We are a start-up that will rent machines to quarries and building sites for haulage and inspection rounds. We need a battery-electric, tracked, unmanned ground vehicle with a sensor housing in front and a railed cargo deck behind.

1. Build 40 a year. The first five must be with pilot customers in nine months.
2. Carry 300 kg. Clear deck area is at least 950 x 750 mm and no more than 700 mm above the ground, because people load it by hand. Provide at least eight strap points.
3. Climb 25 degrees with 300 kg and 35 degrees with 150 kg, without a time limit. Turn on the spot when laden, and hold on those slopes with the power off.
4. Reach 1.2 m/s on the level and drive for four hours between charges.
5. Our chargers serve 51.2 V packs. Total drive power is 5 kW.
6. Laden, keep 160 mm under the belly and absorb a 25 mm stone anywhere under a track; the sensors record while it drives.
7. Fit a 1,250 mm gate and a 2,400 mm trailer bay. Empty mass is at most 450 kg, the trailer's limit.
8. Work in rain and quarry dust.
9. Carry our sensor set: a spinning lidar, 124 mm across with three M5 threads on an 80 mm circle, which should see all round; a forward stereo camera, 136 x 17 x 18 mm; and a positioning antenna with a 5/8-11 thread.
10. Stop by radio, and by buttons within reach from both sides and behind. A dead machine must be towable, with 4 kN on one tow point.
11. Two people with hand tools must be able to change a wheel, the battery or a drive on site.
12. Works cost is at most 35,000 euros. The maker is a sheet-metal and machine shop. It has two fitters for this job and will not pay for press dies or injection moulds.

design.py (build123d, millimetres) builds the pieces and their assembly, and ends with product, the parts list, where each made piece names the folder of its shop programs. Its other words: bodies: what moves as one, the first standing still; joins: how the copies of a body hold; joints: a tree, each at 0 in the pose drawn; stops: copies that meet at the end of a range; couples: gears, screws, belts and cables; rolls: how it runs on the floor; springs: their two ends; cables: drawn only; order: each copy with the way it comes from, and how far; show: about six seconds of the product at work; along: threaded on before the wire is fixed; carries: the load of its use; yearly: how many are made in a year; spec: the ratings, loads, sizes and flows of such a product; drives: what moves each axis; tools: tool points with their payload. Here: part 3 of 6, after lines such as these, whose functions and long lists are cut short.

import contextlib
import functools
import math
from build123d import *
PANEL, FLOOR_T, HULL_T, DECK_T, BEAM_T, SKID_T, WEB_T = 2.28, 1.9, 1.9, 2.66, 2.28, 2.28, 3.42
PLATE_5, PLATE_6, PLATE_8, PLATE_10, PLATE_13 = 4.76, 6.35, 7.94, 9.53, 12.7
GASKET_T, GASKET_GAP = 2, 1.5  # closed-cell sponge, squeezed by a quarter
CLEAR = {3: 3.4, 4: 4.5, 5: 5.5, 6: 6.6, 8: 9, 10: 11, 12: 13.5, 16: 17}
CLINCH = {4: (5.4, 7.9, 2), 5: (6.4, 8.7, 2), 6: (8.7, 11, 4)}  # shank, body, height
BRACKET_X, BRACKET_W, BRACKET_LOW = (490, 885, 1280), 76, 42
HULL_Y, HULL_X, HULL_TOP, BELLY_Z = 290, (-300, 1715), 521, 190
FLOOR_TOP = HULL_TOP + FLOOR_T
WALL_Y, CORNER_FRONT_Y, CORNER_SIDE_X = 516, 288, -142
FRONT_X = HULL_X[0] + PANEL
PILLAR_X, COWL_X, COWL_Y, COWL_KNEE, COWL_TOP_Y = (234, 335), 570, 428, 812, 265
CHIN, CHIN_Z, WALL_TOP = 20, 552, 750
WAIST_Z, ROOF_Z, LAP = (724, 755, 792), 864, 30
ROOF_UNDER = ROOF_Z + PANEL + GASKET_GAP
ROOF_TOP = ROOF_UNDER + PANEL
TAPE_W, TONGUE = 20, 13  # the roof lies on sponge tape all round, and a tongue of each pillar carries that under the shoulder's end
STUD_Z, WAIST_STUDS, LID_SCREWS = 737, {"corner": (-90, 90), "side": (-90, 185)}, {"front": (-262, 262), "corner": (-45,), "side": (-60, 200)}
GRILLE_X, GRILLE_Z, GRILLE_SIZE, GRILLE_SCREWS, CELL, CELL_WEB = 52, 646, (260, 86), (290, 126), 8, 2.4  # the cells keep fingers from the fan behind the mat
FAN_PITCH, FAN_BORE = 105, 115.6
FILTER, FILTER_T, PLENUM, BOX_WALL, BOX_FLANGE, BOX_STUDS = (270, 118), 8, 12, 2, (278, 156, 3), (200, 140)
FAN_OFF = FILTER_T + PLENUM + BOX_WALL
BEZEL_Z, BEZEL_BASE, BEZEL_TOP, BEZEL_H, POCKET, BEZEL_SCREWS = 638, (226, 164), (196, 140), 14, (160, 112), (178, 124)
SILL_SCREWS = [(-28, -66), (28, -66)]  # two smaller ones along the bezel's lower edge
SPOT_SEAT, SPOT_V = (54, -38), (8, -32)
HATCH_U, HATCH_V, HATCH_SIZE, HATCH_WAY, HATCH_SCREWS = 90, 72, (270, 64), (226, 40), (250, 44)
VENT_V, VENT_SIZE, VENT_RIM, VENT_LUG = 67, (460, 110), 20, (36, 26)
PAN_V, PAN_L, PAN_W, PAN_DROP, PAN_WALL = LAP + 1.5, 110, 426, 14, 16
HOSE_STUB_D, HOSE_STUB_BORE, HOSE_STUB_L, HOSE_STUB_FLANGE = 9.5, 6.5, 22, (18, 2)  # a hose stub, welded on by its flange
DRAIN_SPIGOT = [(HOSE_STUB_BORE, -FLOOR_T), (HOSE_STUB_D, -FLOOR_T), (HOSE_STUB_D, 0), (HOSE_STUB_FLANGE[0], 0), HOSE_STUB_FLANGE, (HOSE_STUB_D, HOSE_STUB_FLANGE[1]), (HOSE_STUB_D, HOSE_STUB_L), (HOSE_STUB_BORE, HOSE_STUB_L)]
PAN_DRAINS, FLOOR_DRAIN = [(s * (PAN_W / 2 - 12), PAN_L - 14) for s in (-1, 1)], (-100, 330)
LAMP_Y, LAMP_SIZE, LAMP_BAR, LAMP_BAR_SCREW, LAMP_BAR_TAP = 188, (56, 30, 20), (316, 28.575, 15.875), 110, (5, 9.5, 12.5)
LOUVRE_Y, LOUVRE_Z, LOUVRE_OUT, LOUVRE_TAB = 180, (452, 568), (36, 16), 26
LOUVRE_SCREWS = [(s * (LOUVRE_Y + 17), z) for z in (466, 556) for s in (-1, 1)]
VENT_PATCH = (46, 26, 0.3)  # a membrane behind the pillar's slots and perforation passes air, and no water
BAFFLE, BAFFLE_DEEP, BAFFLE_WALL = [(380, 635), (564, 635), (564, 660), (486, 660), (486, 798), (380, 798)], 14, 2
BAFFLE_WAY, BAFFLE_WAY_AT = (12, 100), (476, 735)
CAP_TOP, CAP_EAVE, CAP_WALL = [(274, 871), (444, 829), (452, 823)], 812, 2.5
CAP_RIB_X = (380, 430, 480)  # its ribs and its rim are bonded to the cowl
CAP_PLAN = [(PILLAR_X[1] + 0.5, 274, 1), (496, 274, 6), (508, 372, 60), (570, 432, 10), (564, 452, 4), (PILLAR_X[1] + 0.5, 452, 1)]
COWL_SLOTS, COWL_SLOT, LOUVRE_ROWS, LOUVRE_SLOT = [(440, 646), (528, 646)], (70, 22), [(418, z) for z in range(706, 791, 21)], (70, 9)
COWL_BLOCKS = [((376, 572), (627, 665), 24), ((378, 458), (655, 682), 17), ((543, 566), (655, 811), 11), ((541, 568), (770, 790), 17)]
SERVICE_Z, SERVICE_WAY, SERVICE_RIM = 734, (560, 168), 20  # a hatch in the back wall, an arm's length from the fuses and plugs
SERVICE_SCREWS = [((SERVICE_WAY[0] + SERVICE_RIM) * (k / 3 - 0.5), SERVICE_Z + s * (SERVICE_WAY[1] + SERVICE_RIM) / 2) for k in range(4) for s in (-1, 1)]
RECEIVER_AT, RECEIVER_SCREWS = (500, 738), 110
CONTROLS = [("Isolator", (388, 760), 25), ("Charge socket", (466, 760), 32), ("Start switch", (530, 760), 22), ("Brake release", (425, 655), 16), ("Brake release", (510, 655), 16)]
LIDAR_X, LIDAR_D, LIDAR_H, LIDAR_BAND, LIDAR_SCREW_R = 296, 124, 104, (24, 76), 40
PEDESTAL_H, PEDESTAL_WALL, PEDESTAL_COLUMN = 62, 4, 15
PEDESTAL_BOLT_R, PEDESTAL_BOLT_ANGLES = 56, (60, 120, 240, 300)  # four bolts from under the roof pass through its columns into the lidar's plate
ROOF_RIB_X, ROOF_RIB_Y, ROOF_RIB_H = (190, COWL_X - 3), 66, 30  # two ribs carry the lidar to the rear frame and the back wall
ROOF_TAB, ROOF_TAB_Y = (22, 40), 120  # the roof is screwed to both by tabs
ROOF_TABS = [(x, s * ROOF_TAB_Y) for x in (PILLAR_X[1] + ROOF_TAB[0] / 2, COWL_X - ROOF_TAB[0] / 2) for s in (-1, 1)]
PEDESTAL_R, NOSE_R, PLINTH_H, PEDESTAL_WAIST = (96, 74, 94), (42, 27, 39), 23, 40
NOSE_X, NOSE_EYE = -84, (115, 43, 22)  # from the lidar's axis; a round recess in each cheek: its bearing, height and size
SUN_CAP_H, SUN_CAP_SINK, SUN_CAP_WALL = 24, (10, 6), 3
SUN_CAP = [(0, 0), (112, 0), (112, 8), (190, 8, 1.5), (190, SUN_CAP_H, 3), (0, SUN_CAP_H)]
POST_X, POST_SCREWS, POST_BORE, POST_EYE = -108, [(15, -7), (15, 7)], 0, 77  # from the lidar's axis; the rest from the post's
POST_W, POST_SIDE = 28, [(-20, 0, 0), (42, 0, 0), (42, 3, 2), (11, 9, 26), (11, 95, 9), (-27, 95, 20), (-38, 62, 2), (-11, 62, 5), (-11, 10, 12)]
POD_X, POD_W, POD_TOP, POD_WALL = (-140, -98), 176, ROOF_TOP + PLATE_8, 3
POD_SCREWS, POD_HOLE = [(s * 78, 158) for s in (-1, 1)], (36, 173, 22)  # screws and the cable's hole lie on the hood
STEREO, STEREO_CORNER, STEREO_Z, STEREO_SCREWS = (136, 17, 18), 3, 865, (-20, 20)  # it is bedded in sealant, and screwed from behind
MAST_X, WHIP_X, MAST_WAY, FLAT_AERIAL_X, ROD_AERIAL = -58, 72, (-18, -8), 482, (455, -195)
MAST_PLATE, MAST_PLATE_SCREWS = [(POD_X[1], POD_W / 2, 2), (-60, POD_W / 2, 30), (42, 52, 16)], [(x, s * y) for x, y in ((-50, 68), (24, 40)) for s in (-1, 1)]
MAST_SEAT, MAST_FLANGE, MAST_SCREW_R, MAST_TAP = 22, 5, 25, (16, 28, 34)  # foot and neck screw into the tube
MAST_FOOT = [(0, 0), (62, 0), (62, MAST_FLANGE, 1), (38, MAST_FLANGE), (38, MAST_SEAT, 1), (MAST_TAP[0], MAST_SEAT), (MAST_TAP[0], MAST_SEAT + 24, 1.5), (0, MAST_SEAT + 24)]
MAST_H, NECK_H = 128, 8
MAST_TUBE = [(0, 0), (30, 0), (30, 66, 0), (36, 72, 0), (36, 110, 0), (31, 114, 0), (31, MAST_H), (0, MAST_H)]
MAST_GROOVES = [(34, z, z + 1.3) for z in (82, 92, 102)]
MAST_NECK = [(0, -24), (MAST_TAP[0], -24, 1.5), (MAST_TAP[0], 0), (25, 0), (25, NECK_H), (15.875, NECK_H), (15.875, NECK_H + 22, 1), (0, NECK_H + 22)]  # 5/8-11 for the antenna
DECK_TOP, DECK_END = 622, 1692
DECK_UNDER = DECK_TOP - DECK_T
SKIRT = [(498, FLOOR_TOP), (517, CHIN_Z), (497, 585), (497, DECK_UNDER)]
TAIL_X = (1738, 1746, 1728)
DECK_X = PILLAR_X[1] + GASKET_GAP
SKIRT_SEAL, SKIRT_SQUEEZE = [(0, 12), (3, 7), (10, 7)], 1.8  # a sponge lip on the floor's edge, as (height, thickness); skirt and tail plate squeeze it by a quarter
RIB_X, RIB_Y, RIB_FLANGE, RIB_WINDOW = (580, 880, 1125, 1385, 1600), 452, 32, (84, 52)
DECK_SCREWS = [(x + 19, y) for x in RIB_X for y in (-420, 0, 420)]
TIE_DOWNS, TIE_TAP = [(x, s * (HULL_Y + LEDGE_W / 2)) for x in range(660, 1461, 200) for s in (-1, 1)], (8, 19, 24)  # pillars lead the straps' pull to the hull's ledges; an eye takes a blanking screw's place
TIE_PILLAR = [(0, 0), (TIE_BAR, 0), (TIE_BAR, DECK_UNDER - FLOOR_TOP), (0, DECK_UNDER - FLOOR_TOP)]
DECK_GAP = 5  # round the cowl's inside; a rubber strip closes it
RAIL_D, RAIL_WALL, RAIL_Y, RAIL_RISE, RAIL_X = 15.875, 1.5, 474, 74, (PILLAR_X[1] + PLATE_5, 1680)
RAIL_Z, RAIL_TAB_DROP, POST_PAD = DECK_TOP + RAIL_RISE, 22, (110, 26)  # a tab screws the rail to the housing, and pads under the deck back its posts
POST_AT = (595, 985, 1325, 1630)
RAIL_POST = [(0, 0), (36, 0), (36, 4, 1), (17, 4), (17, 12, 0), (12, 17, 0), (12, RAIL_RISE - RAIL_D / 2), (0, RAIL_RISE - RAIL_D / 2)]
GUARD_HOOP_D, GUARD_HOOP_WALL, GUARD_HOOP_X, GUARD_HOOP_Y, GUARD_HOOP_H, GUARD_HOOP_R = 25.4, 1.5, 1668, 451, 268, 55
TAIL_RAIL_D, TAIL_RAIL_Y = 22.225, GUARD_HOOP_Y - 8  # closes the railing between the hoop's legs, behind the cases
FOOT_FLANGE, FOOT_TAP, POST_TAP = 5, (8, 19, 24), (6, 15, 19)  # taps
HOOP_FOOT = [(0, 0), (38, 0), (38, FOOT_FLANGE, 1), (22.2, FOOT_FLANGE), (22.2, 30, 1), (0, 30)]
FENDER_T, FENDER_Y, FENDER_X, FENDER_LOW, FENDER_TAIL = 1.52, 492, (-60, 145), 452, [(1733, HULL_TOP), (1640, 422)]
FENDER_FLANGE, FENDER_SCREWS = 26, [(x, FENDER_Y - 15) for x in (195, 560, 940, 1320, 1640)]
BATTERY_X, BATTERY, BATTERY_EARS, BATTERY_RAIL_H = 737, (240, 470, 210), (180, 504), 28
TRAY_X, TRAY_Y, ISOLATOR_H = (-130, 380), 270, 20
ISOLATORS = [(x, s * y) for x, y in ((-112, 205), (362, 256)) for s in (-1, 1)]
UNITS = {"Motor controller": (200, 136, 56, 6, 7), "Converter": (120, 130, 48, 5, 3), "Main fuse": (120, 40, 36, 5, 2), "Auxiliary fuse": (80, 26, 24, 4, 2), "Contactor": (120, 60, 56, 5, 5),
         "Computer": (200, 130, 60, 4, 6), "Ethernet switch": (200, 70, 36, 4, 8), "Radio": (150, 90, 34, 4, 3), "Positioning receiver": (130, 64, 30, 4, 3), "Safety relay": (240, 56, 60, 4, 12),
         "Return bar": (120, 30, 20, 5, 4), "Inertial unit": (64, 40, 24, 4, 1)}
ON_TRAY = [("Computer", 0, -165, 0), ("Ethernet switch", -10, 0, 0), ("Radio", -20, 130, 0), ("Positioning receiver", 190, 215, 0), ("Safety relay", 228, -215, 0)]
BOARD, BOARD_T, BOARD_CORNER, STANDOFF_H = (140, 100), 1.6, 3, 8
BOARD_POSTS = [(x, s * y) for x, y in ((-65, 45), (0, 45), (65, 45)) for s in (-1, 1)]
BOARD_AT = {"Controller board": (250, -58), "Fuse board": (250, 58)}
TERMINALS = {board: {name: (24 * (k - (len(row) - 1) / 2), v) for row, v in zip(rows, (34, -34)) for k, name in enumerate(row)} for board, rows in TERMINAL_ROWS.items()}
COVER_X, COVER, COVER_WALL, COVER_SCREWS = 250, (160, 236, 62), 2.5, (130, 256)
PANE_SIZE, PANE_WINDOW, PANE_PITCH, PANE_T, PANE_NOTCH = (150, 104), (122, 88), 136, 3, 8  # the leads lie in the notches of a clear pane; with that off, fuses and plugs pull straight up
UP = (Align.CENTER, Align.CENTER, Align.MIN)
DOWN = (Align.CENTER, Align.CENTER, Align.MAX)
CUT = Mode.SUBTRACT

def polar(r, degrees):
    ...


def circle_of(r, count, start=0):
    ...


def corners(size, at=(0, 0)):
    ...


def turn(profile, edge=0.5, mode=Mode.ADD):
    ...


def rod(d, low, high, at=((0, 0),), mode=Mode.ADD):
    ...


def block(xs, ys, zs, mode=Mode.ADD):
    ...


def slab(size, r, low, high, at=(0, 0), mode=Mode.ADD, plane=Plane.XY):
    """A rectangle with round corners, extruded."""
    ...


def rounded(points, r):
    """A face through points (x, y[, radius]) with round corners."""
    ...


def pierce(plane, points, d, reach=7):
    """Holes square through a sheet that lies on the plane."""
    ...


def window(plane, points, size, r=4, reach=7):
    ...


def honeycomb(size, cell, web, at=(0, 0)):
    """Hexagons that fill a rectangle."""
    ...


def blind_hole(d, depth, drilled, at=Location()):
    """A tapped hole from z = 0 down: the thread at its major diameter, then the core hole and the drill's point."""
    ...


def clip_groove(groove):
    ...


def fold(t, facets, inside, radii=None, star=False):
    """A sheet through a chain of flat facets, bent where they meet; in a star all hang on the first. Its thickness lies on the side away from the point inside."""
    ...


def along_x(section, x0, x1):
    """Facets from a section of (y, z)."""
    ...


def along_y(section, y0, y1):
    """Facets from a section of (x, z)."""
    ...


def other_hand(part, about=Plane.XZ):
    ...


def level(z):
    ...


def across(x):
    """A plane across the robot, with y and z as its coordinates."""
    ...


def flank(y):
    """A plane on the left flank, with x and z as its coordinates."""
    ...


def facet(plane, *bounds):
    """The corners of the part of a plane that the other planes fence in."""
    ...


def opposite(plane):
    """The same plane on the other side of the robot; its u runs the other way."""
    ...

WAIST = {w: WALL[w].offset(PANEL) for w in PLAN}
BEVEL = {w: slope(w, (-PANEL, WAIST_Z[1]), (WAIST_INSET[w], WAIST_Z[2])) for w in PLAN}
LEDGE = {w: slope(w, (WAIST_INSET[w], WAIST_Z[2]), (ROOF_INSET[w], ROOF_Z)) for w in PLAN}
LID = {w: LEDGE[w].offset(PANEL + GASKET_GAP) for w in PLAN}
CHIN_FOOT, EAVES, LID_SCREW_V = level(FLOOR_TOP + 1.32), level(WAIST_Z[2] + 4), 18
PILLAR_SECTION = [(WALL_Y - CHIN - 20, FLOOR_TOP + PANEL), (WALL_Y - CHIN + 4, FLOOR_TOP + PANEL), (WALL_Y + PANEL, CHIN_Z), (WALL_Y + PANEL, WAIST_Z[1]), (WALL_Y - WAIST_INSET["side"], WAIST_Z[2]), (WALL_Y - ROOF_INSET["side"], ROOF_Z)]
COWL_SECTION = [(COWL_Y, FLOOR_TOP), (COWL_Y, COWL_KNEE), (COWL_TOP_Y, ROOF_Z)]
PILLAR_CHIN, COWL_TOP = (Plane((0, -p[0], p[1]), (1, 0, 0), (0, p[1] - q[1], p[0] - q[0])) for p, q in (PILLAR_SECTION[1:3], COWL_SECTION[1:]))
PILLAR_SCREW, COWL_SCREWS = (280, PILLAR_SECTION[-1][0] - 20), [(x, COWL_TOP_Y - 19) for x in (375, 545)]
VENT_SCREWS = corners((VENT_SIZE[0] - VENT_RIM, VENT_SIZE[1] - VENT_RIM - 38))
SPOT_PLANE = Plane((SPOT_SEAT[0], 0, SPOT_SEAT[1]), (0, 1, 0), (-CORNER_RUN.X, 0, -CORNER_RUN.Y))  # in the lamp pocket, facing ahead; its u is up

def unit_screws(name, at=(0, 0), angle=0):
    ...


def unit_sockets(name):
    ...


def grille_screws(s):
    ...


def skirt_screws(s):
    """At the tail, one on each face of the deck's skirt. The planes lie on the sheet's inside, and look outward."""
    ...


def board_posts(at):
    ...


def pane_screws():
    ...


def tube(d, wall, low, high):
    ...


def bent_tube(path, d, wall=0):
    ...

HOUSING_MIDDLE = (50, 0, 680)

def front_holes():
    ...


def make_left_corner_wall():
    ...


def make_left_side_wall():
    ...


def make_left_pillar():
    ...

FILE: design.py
def roof_step(shoulder):
    """Inside the flange that starts at the shoulder, a cross wall rises to the roof's underside."""
    return [(shoulder - 36, ROOF_Z, 0), (shoulder - 38, ROOF_Z + PANEL, 0)]


def make_rear_frame():
    """Closes the step between the pillars and the cowl, and bears the roof."""
    outer = [(PILLAR_SECTION[0][0], FLOOR_TOP), PILLAR_SECTION[0], *[(*p, 1.25 * PANEL) for p in PILLAR_SECTION[1:]], *roof_step(PILLAR_SECTION[-1][0])]
    inner = [(COWL_Y - 14, FLOOR_TOP), (COWL_Y - 14, COWL_KNEE - 36, 20), (COWL_TOP_Y, ROOF_Z - 54, 20)]
    mirrored = lambda points: [(-p[0], *p[1:]) for p in points[::-1]]
    with BuildPart() as frame:
        extrude(rounded([*outer, *mirrored(outer), *mirrored(inner)[::-1], *inner[::-1]], 0), PANEL)
        pierce(Plane.XY, [(s * RAIL_Y, RAIL_Z - RAIL_TAB_DROP) for s in (-1, 1)], CLINCH[6][0])
        window(Plane.XY, [(s * ROOF_RIB_Y, ROOF_Z + PANEL) for s in (-1, 1)], (PLATE_5 + 7, 2 * ROOF_RIB_H + 1), 2)
    return frame.part


def make_left_cowl():
    wall = flank(COWL_Y)
    with BuildPart() as cowl:
        fold(PANEL, along_x([(-y, z) for y, z in [*COWL_SECTION, (COWL_TOP_Y - 34, ROOF_Z)]], PILLAR_X[1], COWL_X), HOUSING_MIDDLE)
        window(wall, LOUVRE_ROWS, LOUVRE_SLOT, 4)
        window(wall, COWL_SLOTS, COWL_SLOT, 8)
        pierce(wall, [(RECEIVER_AT[0], RECEIVER_AT[1] + s * RECEIVER_SCREWS / 2) for s in (-1, 1)], CLEAR[5])
        pierce(wall, [RECEIVER_AT], 14)
        pierce(level(ROOF_Z), [(x, -y) for x, y in COWL_SCREWS], CLINCH[5][0])
    return cowl.part


def make_left_cowl_cap():
    def body(less):
        section = [*[(-y + less * (y > COWL_Y), z - less) for y, z in CAP_TOP], (-CAP_TOP[-1][0] + less, CAP_EAVE + less), (-COWL_Y, CAP_EAVE + less), (-COWL_Y, CAP_EAVE - 20), (-CAP_TOP[0][0], CAP_EAVE - 20)]
        plan = rounded([(x, -y, r + less) for x, y, r in CAP_PLAN], 0)
        return Solid.extrude(across(PILLAR_X[1]) * rounded(section, 0), (300, 0, 0)) & Solid.extrude(Face(plan.outer_wire().offset_2d(-less)) if less else plan, (0, 0, 900))

    with BuildPart(mode=Mode.PRIVATE) as cowl:
        block((0, 600), (-COWL_Y - PANEL, 0), (700, 900))
        split(bisect_by=COWL_TOP.offset(PANEL), keep=Keep.BOTTOM)
    with BuildPart() as cap:
        add(body(0))
        with BuildPart(mode=CUT):
            add(body(CAP_WALL))
            for x in CAP_RIB_X:
                block((x - CAP_WALL / 2, x + CAP_WALL / 2), (-CAP_TOP[-1][0], 0), (700, 900), CUT)
        add(cowl.part, mode=CUT)
    return cap.part


def make_right_cowl_cap():
    return other_hand(make_left_cowl_cap())


def make_cowl_frame():
    """Its back lies on z = 0, and is bonded to the cowl. Its blocks are hollow behind, and a blade hangs over each louvre slot."""
    (x, _), (w, h), wall = LOUVRE_ROWS[0], LOUVRE_SLOT, CAP_WALL
    middle, size = lambda span: sum(span) / 2, lambda span: span[1] - span[0]
    with BuildPart() as frame:
        for xs, zs, out in COWL_BLOCKS:
            with BuildPart() as step:
                slab((size(xs), size(zs)), 6, 0, out, (middle(xs), middle(zs)))
                chamfer(step.edges().group_by(Axis.Z)[-1], 2.5)
        for xs, zs, out in COWL_BLOCKS:
            slab((size(xs) - 2 * wall - 2, size(zs) - 2 * wall - 2), 3, 0, out - wall, (middle(xs), middle(zs)), CUT)
        for at in COWL_SLOTS:
            slab([side + 2 * wall for side in COWL_SLOT], 8 + wall, 0, COWL_BLOCKS[0][2] - 1, at)
        window(Plane.XY, COWL_SLOTS, COWL_SLOT, 8, 30)
        for s in (-1, 1):
            block((x + s * w / 2, x + s * (w / 2 + 4)), (COWL_BLOCKS[1][1][1] - 3, CAP_EAVE - 1), (0, 14))
        for _, z in LOUVRE_ROWS:
            extrude(across(x - w / 2) * rounded([(z + h / 2 + 1, 0), (z + h / 2 + 5, 0), (z + 1, 14), (z - 3, 14)], 0), w)
    return frame.part


def make_cowl_baffle():
    """Its rim lies on z = 0, and is bonded to the cowl's inside."""
    outline, back = rounded(BAFFLE, 3), -BAFFLE_DEEP - BAFFLE_WALL
    grown = lambda by: Face(outline.outer_wire().offset_2d(by))
    with BuildPart() as baffle:
        extrude(grown(BAFFLE_WALL), -back, BELOW)
        extrude(grown(BAFFLE_WALL + 3), BAFFLE_WALL, BELOW)
        extrude(outline, BAFFLE_DEEP, BELOW, mode=CUT)
        slab([size + 2 * BAFFLE_WALL for size in BAFFLE_WAY], 3 + BAFFLE_WALL, back, -BAFFLE_DEEP / 2, BAFFLE_WAY_AT)
        slab(BAFFLE_WAY, 3, back, 0, BAFFLE_WAY_AT, CUT)
    return baffle.part


def make_vent_patch():
    with BuildPart() as patch:
        slab(VENT_PATCH[:2], 4, 0, VENT_PATCH[2])
    return patch.part


def make_right_cowl():
    wall = flank(-COWL_Y)
    with BuildPart() as cowl:
        fold(PANEL, along_x([*COWL_SECTION, (COWL_TOP_Y - 34, ROOF_Z)], PILLAR_X[1], COWL_X), HOUSING_MIDDLE)
        for _, at, d in CONTROLS:
            pierce(wall, [at], d + 0.3)
        pierce(level(ROOF_Z), COWL_SCREWS, CLINCH[5][0])
    return cowl.part


def make_back_wall():
    """The cargo's headboard."""
    half = [*COWL_SECTION, *roof_step(COWL_TOP_Y)]
    with BuildPart() as wall:
        extrude(rounded([*half, *[(-p[0], *p[1:]) for p in half[::-1]]], 1), PANEL)
        window(Plane.XY, [(0, SERVICE_Z)], SERVICE_WAY, 16)
        pierce(Plane.XY, SERVICE_SCREWS, CLINCH[5][0])
    return wall.part


def make_service_hatch():
    with BuildPart() as hatch:
        slab([size + 2 * SERVICE_RIM for size in SERVICE_WAY], 10, 0, PANEL, (0, SERVICE_Z))
        pierce(Plane.XY, SERVICE_SCREWS, CLEAR[5])
    return hatch.part


def make_service_gasket():
    with BuildPart() as gasket:
        slab([size + 2 * SERVICE_RIM for size in SERVICE_WAY], 10, -GASKET_T, 0, (0, SERVICE_Z))
        window(Plane.XY, [(0, SERVICE_Z)], SERVICE_WAY, 16)
        pierce(Plane.XY, SERVICE_SCREWS, CLEAR[5])
    return gasket.part


def make_roof_tab():
    with BuildPart() as tab:
        slab(ROOF_TAB, 1, 0, PANEL)
        pierce(Plane.XY, [(0, 0)], CLINCH[5][0])
    return tab.part


def make_roof_rib():
    (x0, x1), deep = ROOF_RIB_X, -ROOF_RIB_H
    with BuildPart() as rib:
        extrude(rounded([(x0, 0), (x0, deep / 3), (x0 + 60, deep), (x1 - 120, deep), (x1, deep / 2), (x1, 0)], 1), PLATE_5 / 2, both=True)
    return rib.part


def make_drip_pan():
    with BuildPart() as pan:
        fold(PANEL, along_x([(0, 0), (PAN_L, 0), (PAN_L, PAN_WALL)], -PAN_W / 2, PAN_W / 2), (0, PAN_L / 2, PAN_WALL))
        pierce(Plane.XY, PAN_DRAINS, HOSE_STUB_D + 0.3)
    return pan.part


def make_drain_spigot():
    with BuildPart() as spigot:
        turn(DRAIN_SPIGOT)
    return spigot.part


def make_drip_pan_cheek():
    """x runs up the hood from the pan's lower edge, y outward."""
    far, near = polar(PAN_L, -PAN_DROP), polar(4, -PAN_DROP)
    with BuildPart() as cheek:
        extrude(rounded([(near[0], 0), near, (*far, 1.25 * PANEL), (PAN_L / math.cos(math.radians(PAN_DROP)), 0)], 0), PANEL / 2, both=True)
    return cheek.part


def waist_rail(w, before, after):
    """Laps over the top of a wall, and turns in to a ledge under the roof. before, after: its ends on each of its three faces."""
    edge = Plane(LEDGE[w].from_local_coords((0, LAP, 0)), z_dir=LEDGE[w].y_dir)
    fold(PANEL, [facet(WAIST[w], level(WAIST_Z[0]), after[0], BEVEL[w], before[0]), facet(BEVEL[w], WAIST[w], after[1], LEDGE[w], before[1]), facet(LEDGE[w], BEVEL[w], after[2], edge, before[2])], HOUSING_MIDDLE)
    pierce(LEDGE[w], [(u, LID_SCREW_V) for u in LID_SCREWS[w]], CLINCH[5][0], 4)
    if w in WAIST_STUDS:
        pierce(WAIST[w], [(u, STUD_Z) for u in WAIST_STUDS[w]], 5, 4)


def waist_end(w):
    return [planes[w].offset(-0.2) for planes in (WAIST, BEVEL, LEDGE)]


def make_front_waist_rail():
    with BuildPart() as rail:
        waist_rail("front", [opposite(p) for p in waist_end("corner")], waist_end("corner"))
        front_holes()
    return rail.part


@functools.cache
def make_left_corner_waist_rail():
    with BuildPart() as rail:
        waist_rail("corner", waist_end("front"), waist_end("side"))
    return rail.part


@functools.cache
def make_left_side_waist_rail():
    with BuildPart() as rail:
        waist_rail("side", waist_end("corner"), [across(PILLAR_X[0] - 1)] * 3)
    return rail.part

def make_roof():
    top, corner, side = level(ROOF_UNDER), LID["corner"], LID["side"]
    left = [corner, side, across(PILLAR_X[1]), flank(COWL_TOP_Y - 2)]
    with BuildPart() as roof:
        fold(PANEL, [facet(top, LID["front"], *left, across(COWL_X + PANEL), *[opposite(p) for p in left[::-1]]), facet(LID["front"], top, corner, EAVES, opposite(corner))], HOUSING_MIDDLE)
        pierce(top, [(x, s * y) for x, y in (PILLAR_SCREW, *COWL_SCREWS) for s in (-1, 1)] + ROOF_TABS, CLEAR[5])
        pierce(LID["front"], [(u, LID_SCREW_V) for u in LID_SCREWS["front"]], CLEAR[5])
        window(LID["front"], [(0, VENT_V)], (VENT_SIZE[0] - 2 * VENT_RIM, VENT_SIZE[1] - 2 * VENT_RIM), 8)
        pierce(LID["front"], [(u, VENT_V + v) for u, v in VENT_SCREWS], CLINCH[5][0])
        pierce(top, pedestal_bolts(LIDAR_X), CLEAR[6])
        pierce(top, [(LIDAR_X, 0)], 60)
        pierce(top, MAST_PLATE_SCREWS, CLEAR[6])
        pierce(top, [MAST_WAY], 24)
        pierce(LID["front"], POD_SCREWS, CLEAR[4])
        pierce(LID["front"], [POD_HOLE[:2]], POD_HOLE[2])
        pierce(top, [(WHIP_X, 0), (FLAT_AERIAL_X, 0), ROD_AERIAL], 16.4)
    return roof.part


def make_roof_tape():
    """Stuck under roof and shoulders, along every edge on which they lie."""
    slopes = [LID["front"], *[plane for w in ("corner", "side") for plane in (LID[w], opposite(LID[w]))]]

    def inside(planes):
        with BuildPart(mode=Mode.PRIVATE) as room:
            block((FRONT_X, COWL_X + PANEL), (-WALL_Y, WALL_Y), (WAIST_Z[1], ROOF_TOP))
            for plane in planes:
                split(bisect_by=plane, keep=Keep.BOTTOM)
        return room.part

    under = lambda deep: inside([plane.offset(-deep) for plane in (*slopes, level(ROOF_UNDER))])
    above = lambda v: inside([Plane(plane.from_local_coords((0, v, 0)), z_dir=-plane.y_dir) for plane in slopes])
    tongue, heights, cowl_y, pillar_y = (PILLAR_X[0] - TONGUE + 1, PILLAR_X[0] - 2), (WAIST_Z[2] + TAPE_W, ROOF_TOP), COWL_SCREWS[0][1], PILLAR_SCREW[1]
    with BuildPart() as tape:
        add(above(LID_SCREW_V - TAPE_W / 2))
        add(above(LID_SCREW_V + TAPE_W / 2), mode=CUT)
        block((tongue[1], COWL_X + PANEL), (-WALL_Y, WALL_Y), (WAIST_Z[1], ROOF_TOP), CUT)
        for s in (-1, 1):
            block(tongue, (s * pillar_y, s * WALL_Y), (WAIST_Z[2] + LID_SCREW_V * 0.8, ROOF_TOP))
            block((tongue[0], PILLAR_X[1]), (s * (pillar_y - TAPE_W / 2), s * (pillar_y + TAPE_W / 2)), heights)
            block((PILLAR_X[1] - TAPE_W, PILLAR_X[1]), (s * (cowl_y - TAPE_W / 2), s * pillar_y), heights)
            block((PILLAR_X[1], COWL_X), (s * (cowl_y - TAPE_W / 2), s * (cowl_y + TAPE_W / 2)), heights)
            block((PILLAR_X[1], PILLAR_X[1] + TAPE_W), (s * (ROOF_TAB_Y - ROOF_TAB[1] / 2), s * cowl_y), heights)
        block((COWL_X + PANEL - TAPE_W, COWL_X + PANEL), (-cowl_y - TAPE_W / 2, cowl_y + TAPE_W / 2), heights)
        for s in (-1, 1):
            block(ROOF_RIB_X, (s * (ROOF_RIB_Y - PLATE_5), s * (ROOF_RIB_Y + PLATE_5)), heights, CUT)
        add(under(0), mode=Mode.INTERSECT)
        add(under(GASKET_T), mode=CUT)
        with Locations(*roof_screws()):
            Cylinder(CLEAR[5] / 2, 4 * GASKET_T + 2 * PANEL, mode=CUT)
    return tape.part


def roof_screws():
    spots = on(level(ROOF_TOP), [(x, s * y) for x, y in (PILLAR_SCREW, *COWL_SCREWS) for s in (-1, 1)] + ROOF_TABS) + on(LID["front"], [(u, LID_SCREW_V) for u in LID_SCREWS["front"]], PANEL)
    return spots + [at for s in (-1, 1) for w in ("side", "corner") for at in on(*handed(LID[w], s, [(u, LID_SCREW_V) for u in LID_SCREWS[w]]), PANEL)]


@functools.cache
def make_left_shoulder():
    side, corner, top = LID["side"], LID["corner"], level(ROOF_UNDER)
    with BuildPart() as shoulder:
        fold(PANEL, [facet(side, corner, EAVES, across(PILLAR_X[0] - 1), top), facet(corner, side, EAVES, LID["front"], top)], HOUSING_MIDDLE)
        for w in ("side", "corner"):
            pierce(LID[w], [(u, LID_SCREW_V) for u in LID_SCREWS[w]], CLEAR[5])
        window(side, [(HATCH_U, HATCH_V)], HATCH_WAY, 8)
        pierce(side, corners(HATCH_SCREWS, (HATCH_U, HATCH_V)), CLINCH[4][0])
    return shoulder.part


def make_right_corner_wall():
    return other_hand(make_left_corner_wall())


def make_right_side_wall():
    return other_hand(make_left_side_wall())


def make_right_pillar():
    return other_hand(make_left_pillar())


def make_right_corner_waist_rail():
    return other_hand(make_left_corner_waist_rail())


def make_right_side_waist_rail():
    return other_hand(make_left_side_waist_rail())


def make_right_shoulder():
    return other_hand(make_left_shoulder())


def make_shoulder_hatch():
    with BuildPart() as hatch:
        slab(HATCH_SIZE, 8, 0, PANEL)
        pierce(Plane.XY, corners(HATCH_SCREWS), CLEAR[4])
    return hatch.part


def make_hatch_gasket():
    with BuildPart() as gasket:
        slab(HATCH_SIZE, 8, -GASKET_T, 0)
        window(Plane.XY, [(0, 0)], HATCH_WAY, 8)
        pierce(Plane.XY, corners(HATCH_SCREWS), CLEAR[4])
    return gasket.part


def make_side_cover():
    """Fills the flank between corner, pillar, chin and waist rail, flush with pillar and rail."""
    x0, x1, low, top = CORNER_SIDE_X, PILLAR_X[0] - 1, CHIN_Z + 1, WAIST_Z[0] - 0.5
    with BuildPart() as cover:
        slab((x1 - x0, top - low), 2, -PANEL / 2, PANEL / 2, ((x0 + x1) / 2, (low + top) / 2))
        window(Plane.XY, [(GRILLE_X, GRILLE_Z)], GRILLE_SIZE, 8)
        pierce(Plane.XY, [(GRILLE_X + u, GRILLE_Z + v) for u, v in grille_screws(-1)], CLEAR[6])
    return cover.part


def make_side_grille():
    """Welded behind the cover, it lies in the wall's opening and keeps the mat in."""
    with BuildPart() as grille:
        with BuildSketch():
            RectangleRounded(FILTER[0] - 4, FILTER[1] - 8, 6)
            add(honeycomb((GRILLE_SIZE[0], GRILLE_SIZE[1] - 10), CELL, CELL_WEB), mode=CUT)
        extrude(amount=PANEL)
    return grille.part


def make_filter_box():
    """Its flange lies on z = 0. Three ribs hold the mat off the floor, so that the fan draws through all of it."""
    fan = corners((FAN_PITCH, FAN_PITCH))
    with BuildPart() as box:
        slab(BOX_FLANGE[:2], 8, 0, BOX_FLANGE[2])
        slab([size + 2 * BOX_WALL for size in FILTER], 6 + BOX_WALL, 0, FAN_OFF)
        slab(FILTER, 6, 0, FILTER_T + PLENUM, mode=CUT)
        rod(FAN_BORE, 0, FAN_OFF, mode=CUT)
        for v in (-32, 0, 32):
            block((-FILTER[0] / 2, FILTER[0] / 2), (v - BOX_WALL / 2, v + BOX_WALL / 2), (FILTER_T, FILTER_T + PLENUM))
        rod(11, FILTER_T, FAN_OFF, fan)
        rod(3.3, FILTER_T, FAN_OFF, fan, CUT)
        pierce(Plane.XY, corners(BOX_STUDS), CLEAR[5])
    return box.part


def make_filter_mat():
    with BuildPart() as mat:
        slab(FILTER, 6, 0, FILTER_T)
    return mat.part


def make_vent_frame():
    with BuildPart() as frame:
        slab(VENT_SIZE, 10, 0, PLATE_10)
        window(Plane.XY, [(0, 0)], (VENT_SIZE[0] - 2 * VENT_RIM, VENT_SIZE[1] - 2 * VENT_RIM + 8), 8, 12)
        slab(VENT_LUG, 4, 0, PLATE_10, (0, VENT_SIZE[1] / 2 - VENT_RIM + 4))
        pierce(Plane.XY, VENT_SCREWS, 7, 12)
    return frame.part


def make_vent_screen():
    with BuildPart() as screen:
        slab(VENT_SIZE, 10, 0, PANEL)
        window(Plane.XY, [(68 * i, 12 * j) for i in (-2.5, -1.5, -0.5, 0.5, 1.5, 2.5) for j in range(-3, 4)], (60, 7), 3)
        window(Plane.XY, [(68 * i, -VENT_SIZE[1] / 2) for i in (-2.5, -0.5, 0.5, 2.5)], (14, 38), 2)  # the drip pan drains here, under the frame
        pierce(Plane.XY, VENT_SCREWS, CLEAR[5])
    return screen.part


def make_front_grille():
    edge = lambda y, out: [(-o, y, z) for o, z in zip(out, LOUVRE_Z)]
    edges = [edge(-LOUVRE_Y - LOUVRE_TAB, (0, 0)), edge(-LOUVRE_Y, (0, 0)), edge(-LOUVRE_Y, LOUVRE_OUT), edge(LOUVRE_Y, LOUVRE_OUT), edge(LOUVRE_Y, (0, 0)), edge(LOUVRE_Y + LOUVRE_TAB, (0, 0))]
    face = Plane((-LOUVRE_OUT[0], 0, LOUVRE_Z[0]), (0, -1, 0), (LOUVRE_Z[0] - LOUVRE_Z[1], 0, LOUVRE_OUT[0] - LOUVRE_OUT[1]))
    with BuildPart() as grille:
        fold(PANEL, [[*a, *b[::-1]] for a, b in zip(edges, edges[1:])], (10, 0, LOUVRE_Z[0]))
        window(face, [(0, v) for v in range(26, 95, 17)], (2 * LOUVRE_Y - 44, 10), 4)
        pierce(Plane.YZ, LOUVRE_SCREWS, CLEAR[5])
    return grille.part


@functools.cache
def make_left_lamp_pocket():
    """Bezel and recess in one; z is square to the corner wall. The spots sit on a wall that faces ahead."""
    def room(wall):
        with BuildPart(mode=Mode.PRIVATE) as inside:
            slab((POCKET[0] + 2 * wall, POCKET[1] + 2 * wall), 10 + wall, -70 - wall, 0 if wall else BEZEL_H)
            split(bisect_by=SPOT_PLANE.offset(-wall))
            split(bisect_by=Plane((-POCKET[0] / 2 - wall, 0, -4), z_dir=(4, 0, 1)))
        return inside.part

    with BuildPart() as pocket:
        with BuildSketch():
            RectangleRounded(*BEZEL_BASE, 3)
        extrude(amount=2)
        for size, z in ((BEZEL_BASE, 2), (BEZEL_TOP, BEZEL_H)):
            with BuildSketch(level(z)):
                RectangleRounded(*size, 3)
        loft()
        add(room(3))
        add(room(0), mode=CUT)
        pierce(SPOT_PLANE, [(v, 0) for v in SPOT_V], 16.5, 4)
        rod(CLEAR[5], 0, BEZEL_H, corners(BEZEL_SCREWS), CUT)
        rod(CLEAR[4], 0, BEZEL_H, SILL_SCREWS, CUT)
    return pocket.part


def make_right_lamp_pocket():
    return other_hand(make_left_lamp_pocket(), Plane.YZ)


def make_lamp_bar():
    with BuildPart() as bar:
        Box(*LAMP_BAR, align=UP)
        for s in (-1, 1):
            blind_hole(*LAMP_BAR_TAP, Location((s * LAMP_BAR_SCREW, 0, 0), (180, 0, 0)))
    return bar.part


# ======== Roof fittings
def waisted(radii, less=0):
    """A half section: a plinth, a cove that narrows to the waist and flares out again, and a rim."""
    plinth, waist, top = (r - less for r in radii)
    with BuildSketch(Plane.XZ, mode=Mode.PRIVATE) as section:
        with BuildLine():
            Polyline((top, PEDESTAL_H - 3), (top, PEDESTAL_H), (0, PEDESTAL_H), (0, 0), (plinth, 0), (plinth, PLINTH_H - less))
            Spline((plinth, PLINTH_H - less), (waist, PEDESTAL_WAIST), (top, PEDESTAL_H - 3), tangents=[(-1, 0.25), (0, 1), (1, 0.6)])
        make_face()
    return section.sketch


def pedestal_body(less=0):
    nose = waisted(NOSE_R, less)
    with BuildPart(mode=Mode.PRIVATE) as body:
        revolve(waisted(PEDESTAL_R, less), Axis.Z)
        add(Pos(NOSE_X, 0) * Rot(0, 0, 90) * Solid.revolve(nose.face(), 180, Axis.Z))
        add([Solid.extrude((Pos(NOSE_X, 0) * Rot(0, 0, angle) * nose).face(), (-NOSE_X, 0, 0)) for angle in (-90, 90)])
    return body.part


def pedestal_bolts(x=0):
    return [(x + u, v) for u, v in (polar(PEDESTAL_BOLT_R, angle) for angle in PEDESTAL_BOLT_ANGLES)]


def make_lidar_pedestal():
    """A hollow, waisted foot. Its nose carries the camera post, and leads that camera's cable in."""
    (bearing, z, d), floor = NOSE_EYE, NOSE_R[1] - 5
    with BuildPart() as pedestal:
        add(pedestal_body())
        add(pedestal_body(PEDESTAL_WALL), mode=CUT)
        rod(PEDESTAL_COLUMN, 0, PEDESTAL_H, pedestal_bolts())
        with Locations(*[Rot(0, 0, angle) for angle in PEDESTAL_BOLT_ANGLES]):
            block((PEDESTAL_BOLT_R, PEDESTAL_R[1] - 1), (-PEDESTAL_WALL / 2, PEDESTAL_WALL / 2), (0, PEDESTAL_H))
        with Locations(*[Pos(NOSE_X, 0, z) * Rot(0, 0, s * bearing) * Rot(0, 90, 0) for s in (-1, 1)]):
            rod(d + 6, floor - PEDESTAL_WALL, floor + 0.5)
            rod(d, floor, NOSE_R[0], mode=CUT)
        rod(CLEAR[6], 0, PEDESTAL_H, pedestal_bolts(), CUT)
    return pedestal.part


def make_lidar_plate():
    with BuildPart() as plate:
        with BuildSketch(level(-PLATE_13)):
            Circle(110)
            with Locations((POST_X, 0)):
                RectangleRounded(80, 84, 36)
        extrude(amount=PLATE_13)
        pierce(Plane.XY, [(0, 0)], 56, 20)
        pierce(Plane.XY, [(POST_X + POST_BORE, 0)], 12, 20)
        pierce(Plane.XY, pedestal_bolts(), 6, 20)
        pierce(Plane.XY, circle_of(LIDAR_SCREW_R, 3), CLEAR[5], 20)
        pierce(Plane.XY, [(POST_X + x, y) for x, y in POST_SCREWS], CLEAR[4], 20)
    return plate.part


def make_sun_cap():
    with BuildPart() as cap:
        turn(SUN_CAP)
        (neck, _), (rim, low, _), wall = SUN_CAP[1], SUN_CAP[3], SUN_CAP_WALL
        turn([(0, 0), (neck - 2 * wall, 0), (neck - 2 * wall, low + wall), (rim - 2 * wall - 2, low + wall), (rim - 2 * wall - 2, SUN_CAP_H - wall), (0, SUN_CAP_H - wall)], 0, CUT)  # hollow
        rod(SUN_CAP_SINK[0] + 2 * wall, 0, SUN_CAP_H - wall, circle_of(LIDAR_SCREW_R, 3))
        rod(CLEAR[5], 0, SUN_CAP_H, circle_of(LIDAR_SCREW_R, 3), CUT)
        rod(SUN_CAP_SINK[0], SUN_CAP_H - SUN_CAP_SINK[1], SUN_CAP_H, circle_of(LIDAR_SCREW_R, 3), CUT)
    return cap.part


def make_lidar():
    with BuildPart() as lidar:
        turn([(0, 0), (LIDAR_D, 0), (LIDAR_D, LIDAR_BAND[0], 1), (30, LIDAR_BAND[0]), (30, LIDAR_BAND[1]), (LIDAR_D, LIDAR_BAND[1], 1), (LIDAR_D, LIDAR_H, 2), (0, LIDAR_H)])
        rod(16, -12, 0)  # socket
        for low in (0, LIDAR_H - 12):
            rod(5, low, low + 12, circle_of(LIDAR_SCREW_R, 3), CUT)
    return lidar.part


def make_lidar_rotor():
    """It turns behind a fixed window; the two are drawn as one piece."""
    with BuildPart() as rotor:
        turn([(30.1, LIDAR_BAND[0] + 0.3), (LIDAR_D - 4, LIDAR_BAND[0] + 0.3), (LIDAR_D - 4, LIDAR_BAND[1] - 0.3), (30.1, LIDAR_BAND[1] - 0.3)])
        window(across(LIDAR_D / 2 - 2), [(s * 15, sum(LIDAR_BAND) / 2) for s in (-1, 1)], (22, 36), 8, 8)  # sender and receiver
    return rotor.part


def make_camera_post():
    """A slim post with a swept root and a hooked head."""
    with BuildPart() as post:
        extrude(Plane.XZ * rounded(POST_SIDE, 0), POST_W / 2, both=True)
        fillet([e for face in post.faces().filter_by(Plane.XZ) for e in face.edges() if e.center().Z > 0], 1.5)
        rod(12, 0, POST_EYE + 3, [(POST_BORE, 0)], CUT)
        with Locations(Plane((-2, 0, POST_EYE), (0, 1, 0), (-1, 0, 0))):
            rod(19.4, 8, 40, mode=CUT)
            rod(10, 0, 8, mode=CUT)
        rod(3.3, 0, 12, POST_SCREWS, CUT)
    return post.part


def make_front_camera():
    with BuildPart() as camera:
        turn([(0, 0), (19, 0), (19, 24), (13, 24), (13, 22), (0, 23)])
    return camera.part


def make_camera_pod():
    """A low wedge on the hood. Its cheeks run on under the mast's plate, and a wall inside carries the camera."""
    (x0, x1), hood, half = POD_X, LID["front"].offset(PANEL), POD_W / 2
    tail, low, seat, inside = x1 + 22, STEREO_Z - 40, x0 + STEREO[2], (POD_WALL - half, half - POD_WALL)
    with BuildPart() as pod:
        extrude(Plane.XZ * rounded([(x0, low), (x0, POD_TOP, 1), (x1 - 0.3, POD_TOP), (x1 - 0.3, ROOF_TOP - 0.3), (tail, ROOF_TOP - 0.3), (tail, low)], 0), half, both=True)
        for room in ((x0 + POD_WALL, seat), (seat + POD_WALL, x1 - 0.3 - POD_WALL)):
            block(room, inside, (low, POD_TOP - POD_WALL), CUT)
        block((seat + POD_WALL, tail), inside, (low, ROOF_TOP), CUT)
        with Locations(hood):
            rod(14.4, 0, 18, POD_SCREWS)
            rod(3.3, 0, 13, POD_SCREWS, CUT)
        split(bisect_by=hood, keep=Keep.TOP)
        window(across(x0), [(0, STEREO_Z)], [side + 0.6 for side in STEREO[:2]], STEREO_CORNER, POD_WALL)
        pierce(across(seat), [(y, STEREO_Z) for y in STEREO_SCREWS], CLEAR[4], POD_WALL)
        pierce(across(seat), [(-POD_HOLE[0], STEREO_Z)], 12, POD_WALL)
    return pod.part


def make_stereo_camera():
    """Looks along -z. Its lenses lie behind its flat front glass."""
    with BuildPart() as camera:
        slab(STEREO[:2], STEREO_CORNER, 0, STEREO[2])
        rod(10, STEREO[2], STEREO[2] + 5, [(-POD_HOLE[0], 0)])  # socket
        rod(4, STEREO[2] - 10, STEREO[2], [(y, 0) for y in STEREO_SCREWS], CUT)
    return camera.part


def make_mast_plate():
    with BuildPart() as plate:
        extrude(rounded([*MAST_PLATE, *[(x, -y, r) for x, y, r in MAST_PLATE[::-1]]], 0), PLATE_8)
        pierce(Plane.XY, MAST_PLATE_SCREWS, 6, PLATE_8)
        pierce(Plane.XY, [(MAST_X + x, y) for x, y in circle_of(MAST_SCREW_R, 4, 45)], 5, PLATE_8)
        pierce(Plane.XY, [MAST_WAY], 10, PLATE_8)  # passes the antenna lead's plug, and is then closed with sealant
    return plate.part


def make_mast_foot():
    with BuildPart() as foot:
        turn(MAST_FOOT)
        pierce(Plane.XY, circle_of(MAST_SCREW_R, 4, 45), CLEAR[5])
    return foot.part


def make_mast_tube():
    with BuildPart() as mast:
        turn(MAST_TUBE)
        for end in (Rot(180, 0, 0), Pos(0, 0, MAST_H)):
            blind_hole(*MAST_TAP, end)
        for groove in MAST_GROOVES:
            clip_groove(groove)
    return mast.part


def make_mast_neck():
    with BuildPart() as neck:
        turn(MAST_NECK)
    return neck.part


def make_positioning_antenna():
    with BuildPart() as antenna:
        turn([(15.875, 0), (25, 0), (25, 8), (76, 8, 2), (76, 26, 3), (0, 28), (0, 24), (15.875, 24)], 0)
    return antenna.part


def make_flat_antenna():
    with BuildPart() as antenna:
        turn([(0, -14), (16, -14, 1), (16, 0), (110, 0), (110, 28), (160, 28, 2), (160, 44), (136, 56), (0, 56)], 0)
    return antenna.part


def make_rod_antenna():
    with BuildPart() as antenna:
        turn([(0, -14), (16, -14, 1), (16, 0), (24, 0), (24, 6, 1), (17, 6), (17, 44), (12, 46), (12, 62), (16, 64), (16, 84), (11, 92), (9, 222, 2), (0, 222)], 0)
    return antenna.part


def make_whip_base():
    with BuildPart() as base:
        turn([(0, -14), (16, -14, 1), (16, 0), (50, 0), (48, 18), (22, 36), (12, 38), (12, 46), (16, 48), (16, 66), (28, 70), (0, 70)], 0)
    return base.part


def make_whip_beacon():
    with BuildPart() as beacon:
        turn([(0, 70), (58, 70, 3), (58, 106, 4), (0, 106)])
    return beacon.part


def make_whip():
    with BuildPart() as whip:
        turn([(0, 106), (8, 106), (7, 140), (2.5, 144), (2, 400), (0, 400)], 0)
    return whip.part


# ======== Deck
def make_deck():
    def skirt(s):
        (a, b, c, d), x0 = [(s * y, z) for y, z in SKIRT], DECK_X
        step = tuple(p + (q - p) / 8 for p, q in zip(c, b))
        return [[(x0, *a), (TAIL_X[0], *a), (TAIL_X[1], *b), (x0, *b)], [(x0, *b), (TAIL_X[1], *b), (TAIL_X[2] + 2, *step), (DECK_END, *step), (DECK_END, *c), (x0, *c)], *along_x([c, d], x0, DECK_END)]

    top = level(DECK_TOP)
    with BuildPart() as deck:
        fold(DECK_T, [*skirt(-1), *along_x([(-SKIRT[3][0], DECK_UNDER), SKIRT[3]], DECK_X, DECK_END), *skirt(1)[::-1]], (1000, 0, CHIN_Z))
        window(top, [(COWL_X + DECK_GAP - 150, 0)], (300, 2 * (COWL_Y + DECK_GAP)), 2)
        pierce(top, DECK_SCREWS, CLEAR[6])
        pierce(top, TIE_DOWNS, CLEAR[TIE_TAP[0]])
        pierce(top, [(x, s * RAIL_Y) for x in POST_AT for s in (-1, 1)], CLEAR[6])
        pierce(top, [(GUARD_HOOP_X, s * GUARD_HOOP_Y) for s in (-1, 1)], CLEAR[8])
        for plane in (*skirt_screws(-1), *skirt_screws(1)):
            pierce(plane, [(0, 0)], CLINCH[5][0], 4)
    return deck.part


def make_deck_seal():
    """An L-strip, pressed into the gap between deck and cowl."""
    def band(width, low, high):
        x0, x1, y = PILLAR_X[1] + GASKET_T, COWL_X + PANEL, COWL_Y + PANEL
        half = [(x1, y, 0), (x0, y, 0), (x0, y + width, 0), (x1 + width, y + width, 2)]
        extrude(level(low) * rounded([*half, *[(x, -y, r) for x, y, r in half[::-1]]], 0), high - low)

    with BuildPart() as seal:
        band(DECK_GAP - PANEL, -6, 0)
        band(DECK_GAP + 2, 0, 2)
    return seal.part


def make_skirt_seal():
    """Runs along both sides of the floor and across its tail, and leans out as skirt and tail plate do."""
    x0, rise = PILLAR_X[1] + GASKET_T, CHIN_Z - FLOOR_TOP
    walls = [(TAIL_X[0] - 3, (TAIL_X[1] - TAIL_X[0]) / rise), (SKIRT[0][0], (SKIRT[1][0] - SKIRT[0][0]) / rise)]

    def outline(z, thickness):
        outer, inner = ([foot + z * lean + out * math.hypot(1, lean) for foot, lean in walls] for out in (SKIRT_SQUEEZE, SKIRT_SQUEEZE - thickness))
        half = [inner, (x0, inner[1]), (x0, outer[1]), outer]
        return Pos(0, 0, z) * rounded([*half, *[(x, -y) for x, y in half[::-1]]], 0)

    with BuildPart() as seal:
        loft([outline(*step) for step in SKIRT_SEAL], ruled=True)
    return seal.part


def make_deck_end_gasket():
    """Between the rear frame and the deck's front edge, from the floor up to the cowl."""
    lower, top, cowl = SKIRT[:-1], SKIRT[-1][0], COWL_Y + PANEL
    outside = [*[(y + DECK_T, z) for y, z in lower], (top + DECK_T, DECK_TOP, 5), (cowl, DECK_TOP)]
    inside = [*[(y - 10, z) for y, z in lower], (top - 10, DECK_UNDER - 10, 2), (cowl, DECK_UNDER - 10)]
    with BuildPart() as gasket:
        extrude(rounded([*outside, *inside[::-1]], 0), GASKET_T / 2, both=True)
    return gasket.part


def make_tie_pillar():
    with BuildPart() as pillar:
        turn(TIE_PILLAR)
        for end in (Rot(180, 0, 0), Pos(0, 0, TIE_PILLAR[-1][1])):
            blind_hole(*TIE_TAP, end)
    return pillar.part


def make_tail_plate():
    rows = [(TAIL_X[0] - 3, SKIRT[0][0] - 1, SKIRT[0][1]), (TAIL_X[1] - 3, SKIRT[1][0] - 1, CHIN_Z), (TAIL_X[2] - 2, SKIRT[2][0] + 1.5, SKIRT[2][1] - 7),
            (DECK_END - 3, SKIRT[2][0] - 0.5, SKIRT[2][1] - 7), (DECK_END - 3, SKIRT[3][0] - 1.5, DECK_UNDER - 0.4)]
    with BuildPart() as tail:
        fold(PANEL, [[(a[0], -a[1], a[2]), a, b, (b[0], -b[1], b[2])] for a, b in zip(rows, rows[1:])], (1000, 0, CHIN_Z))
    return tail.part


def make_deck_rib():
    with BuildPart() as rib:
        fold(PANEL, along_y([(0, FLOOR_TOP), (0, DECK_UNDER), (RIB_FLANGE, DECK_UNDER)], -RIB_Y, RIB_Y), (-10, 0, FLOOR_TOP))
        window(Plane.YZ, [(y, 568) for y in range(-360, 361, 120)], RIB_WINDOW, 20)
        pierce(level(DECK_UNDER), [(x - RIB_X[0], y) for x, y in DECK_SCREWS[:3]], CLINCH[6][0])
    return rib.part


def make_left_fender():
    """Its flange is screwed under the floor. Nose and tail turn in to the hull's side, and the tail sheds what the track throws up."""
    (x0, x1), (high, low), top, inner = FENDER_X, FENDER_TAIL, HULL_TOP - FENDER_T, HULL_Y + 1
    y, relief = FENDER_Y - FENDER_T, 6
    raked = lambda z: (low[0] + (high[0] - low[0]) * (z - low[1]) / (high[1] - low[1]), z)
    front, flange, tail = [(x1, FENDER_LOW), (x1, top - relief)], [(x1 + relief, top), (FENDER_SCREWS[-1][0] + 20, top)], [raked(top - relief), low]
    at = lambda y, points: [(x, -y, z) for x, z in points]
    side = at(y, [*front, *flange, *tail, (BRACKET_X[2] + 60, FENDER_LOW)])
    with BuildPart() as fender:
        fold(FENDER_T, [side, at(y, flange) + at(FENDER_Y - FENDER_FLANGE, flange[::-1]), at(y, front) + at(inner, [(x0, z) for _, z in front[::-1]]), at(y, tail) + at(inner, tail[::-1])], (1000, 0, FENDER_LOW), star=True)
        pierce(level(HULL_TOP), [(x, -y) for x, y in FENDER_SCREWS], CLEAR[5], 4)
    return fender.part


def make_right_fender():
    return other_hand(make_left_fender())


def make_side_rail():
    return tube(RAIL_D, RAIL_WALL, *RAIL_X)


def make_tail_rail():
    """Its ends are notched to sit on the hoop's legs."""
    with BuildPart() as rail:
        add(tube(TAIL_RAIL_D, GUARD_HOOP_WALL, -TAIL_RAIL_Y, TAIL_RAIL_Y))
        pierce(Plane.XZ, [(0, s * GUARD_HOOP_Y) for s in (-1, 1)], GUARD_HOOP_D, GUARD_HOOP_D)
    return rail.part

def make_rail_tab():
    """On the rail's front end; y is up."""
    with BuildPart() as tab:
        with BuildSketch():
            with Locations((0, -RAIL_TAB_DROP / 2)):
                SlotCenterToCenter(RAIL_TAB_DROP, RAIL_D + 2, rotation=90)
        extrude(amount=PLATE_5)
        pierce(Plane.XY, [(0, -RAIL_TAB_DROP)], CLEAR[6])
    return tab.part


def make_rail_link():
    """Ties a leg of the rear hoop, which is the origin, to the rail."""
    reach = RAIL_Y - RAIL_D / 2 - GUARD_HOOP_Y
    with BuildPart() as link:
        with BuildSketch():
            add(rounded([(-32, reach - 4), (-GUARD_HOOP_D / 2 - 4, 0), (8, 0), (8, reach), (-32, reach)], 0))
            Circle(GUARD_HOOP_D / 2, mode=CUT)
        extrude(amount=BEAM_T / 2, both=True)
    return link.part


def make_post_pad():
    with BuildPart() as pad:
        slab(POST_PAD, 8, -PLATE_6, 0)
        pierce(Plane.XY, [(0, 0)], CLEAR[6])
    return pad.part


def make_rail_plug():
    """Its ribs are drawn as one band."""
    bore = RAIL_D - 2 * RAIL_WALL
    with BuildPart() as plug:
        turn([(0, 0), (bore - 4, 0), (bore - 4, -11), (bore + 0.06, -11, 1), (bore + 0.06, 0), (RAIL_D, 0), (RAIL_D, 3, 1), (0, 3)], 0)
    return plug.part


def make_rail_post():
    with BuildPart() as post:
        turn(RAIL_POST)
        blind_hole(*POST_TAP, Rot(180, 0, 0))
    return post.part


def make_rear_hoop():
    with BuildPart() as hoop:
        with BuildLine(Plane.YZ, mode=Mode.PRIVATE) as path:
            FilletPolyline((-GUARD_HOOP_Y, FOOT_FLANGE), (-GUARD_HOOP_Y, GUARD_HOOP_H), (GUARD_HOOP_Y, GUARD_HOOP_H), (GUARD_HOOP_Y, FOOT_FLANGE), radius=GUARD_HOOP_R)
        bent_tube(path.wire(), GUARD_HOOP_D, GUARD_HOOP_WALL)
    return hoop.part


def make_hoop_foot():
    with BuildPart() as foot:
        turn(HOOP_FOOT)
        blind_hole(*FOOT_TAP, Rot(180, 0, 0))
    return foot.part


# ======== Electrics
def make_electronics_tray():
    with BuildPart() as tray:
        slab((TRAY_X[1] - TRAY_X[0], 2 * TRAY_Y), 12, 0, PLATE_5, (sum(TRAY_X) / 2, 0))
        pierce(Plane.XY, ISOLATORS, CLEAR[6])
        for at, size in (((5, 220), (190, 70)), ((135, 0), (46, 330)), ((0, -165), (140, 90)), ((-10, 0), (150, 40)), ((-20, 130), (100, 56)), ((228, -215), (190, 36)), ((282, -58), (50, 70)), ((282, 58), (50, 70)), ((218, -58), (50, 70)), ((218, 58), (50, 70)), ((0, -66), (170, 44)), ((305, 195), (70, 70))):
            window(Plane.XY, [at], size, 12)
        for name, x, y, angle in ON_TRAY:
            pierce(Plane.XY, unit_screws(name, (x, y), angle), UNITS[name][3])
        pierce(Plane.XY, [p for at in BOARD_AT.values() for p in board_posts(at)], 3)
        pierce(Plane.XY, corners(COVER_SCREWS, (COVER_X, 0)), 4)
    return tray.part


def make_board_cover():
    """Keeps drips and dropped tools off the boards. It is not sealed: the boards are varnished."""
    with BuildPart() as cover:
        slab(COVER[:2], 10, 0, COVER[2])
        fillet(cover.edges().group_by(Axis.Z)[-1], 3)
        slab((COVER[0], COVER_SCREWS[1] + 16), 8, 0, 4)
        slab((COVER[0] - 2 * COVER_WALL, COVER[1] - 2 * COVER_WALL), 10 - COVER_WALL, 0, COVER[2] - COVER_WALL, mode=CUT)
        pierce(Plane.XY, corners(COVER_SCREWS), CLEAR[4])
        window(level(COVER[2]), [(x - COVER_X, y) for x, y in BOARD_AT.values()], PANE_WINDOW)
        rod(11, COVER[2] - 13, COVER[2] - COVER_WALL, pane_screws())
        rod(3.3, COVER[2] - 13, COVER[2], pane_screws(), CUT)
    return cover.part


def notched_pane(board):
    with BuildPart() as pane:
        slab(PANE_SIZE, 6, 0, PANE_T)
        for u, v in TERMINALS[board].values():
            window(Plane.XY, [(u, math.copysign(PANE_SIZE[1] / 2, v))], (PANE_NOTCH, PANE_SIZE[1] - 2 * abs(v) + PANE_NOTCH), PANE_NOTCH / 2 - 0.5)
        pierce(Plane.XY, [(s * PANE_PITCH / 2, 0) for s in (-1, 1)], 4.8)
    return pane.part


def make_cover_pane():
    return notched_pane("Controller board")


def make_fuse_pane():
    return notched_pane("Fuse board")


def bare_board():
    with BuildPart() as board:
        slab(BOARD, BOARD_CORNER, 0, BOARD_T)
        pierce(Plane.XY, BOARD_POSTS, 3.2)
    return board.part


def make_controller_board():
    return bare_board()


def make_fuse_board():
    return bare_board()


def make_unit(name):
    """A sealed electric unit on a flange, with its keyed sockets in a row on top."""
    l, w, h, d, _ = UNITS[name]
    with BuildPart() as unit:
        slab((l, w), 4, 0, 4)
        slab((l - 4 * d - 10, w), 4, 4, h)
        if w > 100:  # cooling fins
            with Locations(*[(0, s * y, h) for y in range(20, int(w / 2) - 6, 9) for s in (-1, 1)]):
                Box(l, 5, 24, mode=CUT)
        rod(15, h, h + 10, unit_sockets(name))
        rod(CLEAR[d], 0, 4, unit_screws(name), CUT)
    return unit.part


def battery_sockets():
    return {"plus": (-80, -170), "minus": (-80, 170), "CAN": (-80, 60), "charge": (-80, 110)}


def make_battery():
    l, w, h = BATTERY
    with BuildPart() as battery:
        slab((l, BATTERY_EARS[1] + 24), 6, 0, 4)
        slab((l - 4, w - 4), 8, 4, h - 24)
        slab((l, w), 10, h - 24, h)
        rod(24, h, h + 12, battery_sockets().values())
        for y in (-120, 120):  # handles
            block((0, 100), (y - 10, y + 10), (h, h + 24))
            block((12, 88), (y - 10, y + 10), (h, h + 16), CUT)
        rod(CLEAR[6], 0, 4, corners(BATTERY_EARS), CUT)
    return battery.part


def make_fan():
    """Frame and impeller are drawn as one piece."""
    with BuildPart() as fan:
        slab((120, 120), 6, 0, 25)
        rod(FAN_BORE, 0, 25, mode=CUT)
        rod(42, 21.6, 25)
        with Locations((0, 0, 25)):
            with PolarLocations(0, 2, 45, 180):
                Box(118, 5, 3.4, align=DOWN)
        rod(40, 2, 21.6)
        with Locations(*[Rot(0, 0, 360 * k / 7) * Pos(37, 0, 11.5) * Rot(35, 0, 0) for k in range(7)]):
            Box(37, 24, 1.5)
        rod(4.3, 0, 25, corners((FAN_PITCH, FAN_PITCH)), CUT)
    return fan.part


def panel_unit(front, d, behind):
    """A unit for one panel hole: front is its profile outside, d its thread."""
    with BuildPart() as unit:
        turn([(0, -behind), (d, -behind, 1), (d, 0), *front], 0)
    return unit.part


def make_stop_button():
    return panel_unit([(29.5, 0), (29.5, 11), (20, 11), (20, 20), (40, 20), (40, 33), (30, 39), (0, 39)], 22, 47)


def make_isolator():
    with BuildPart() as switch:
        add(panel_unit([(62, 0), (62, 12, 2), (40, 12), (40, 18), (0, 18)], 25, 55))
        slab((54, 14), 6, 18, 36)
    return switch.part


def make_charge_socket():
    return panel_unit([(48, 0), (48, 6), (40, 6), (40, 24, 3), (0, 24)], 32, 36)


def make_rear_camera():
    return panel_unit([(28, 0), (26, 12), (14, 12), (14, 10), (0, 11)], 20, 30)


def make_ultrasonic_head():
    return panel_unit([(23, 0), (21, 2.5), (15, 2.5), (15, 2), (0, 2)], 18, 30)


def make_spot_lamp():
    return panel_unit([(26, 0), (37, 10), (37, 32, 1), (32, 32), (32, 30), (0, 30)], 16, 13)


def make_spot_lens():
    with BuildPart() as lens:
        with BuildSketch(Plane.XZ):
            with BuildLine():
                Polyline((0, 39), (0, 30), (15, 30))
                RadiusArc((15, 30), (0, 39), -17)
            make_face()
        revolve(axis=Axis.Z)
    return lens.part


def make_marker_lamp():
    with BuildPart() as lamp:
        slab(LAMP_SIZE[:2], 4, 0, LAMP_SIZE[2])
        slab((LAMP_SIZE[0] - 10, LAMP_SIZE[1] - 7), 2, LAMP_SIZE[2] - 3, LAMP_SIZE[2], mode=CUT)
        rod(8, -18, 0)
    return lamp.part


def make_marker_lens():
    with BuildPart() as lens:
        slab((LAMP_SIZE[0] - 10, LAMP_SIZE[1] - 7), 2, LAMP_SIZE[2] - 3, LAMP_SIZE[2] + 1)
    return lens.part
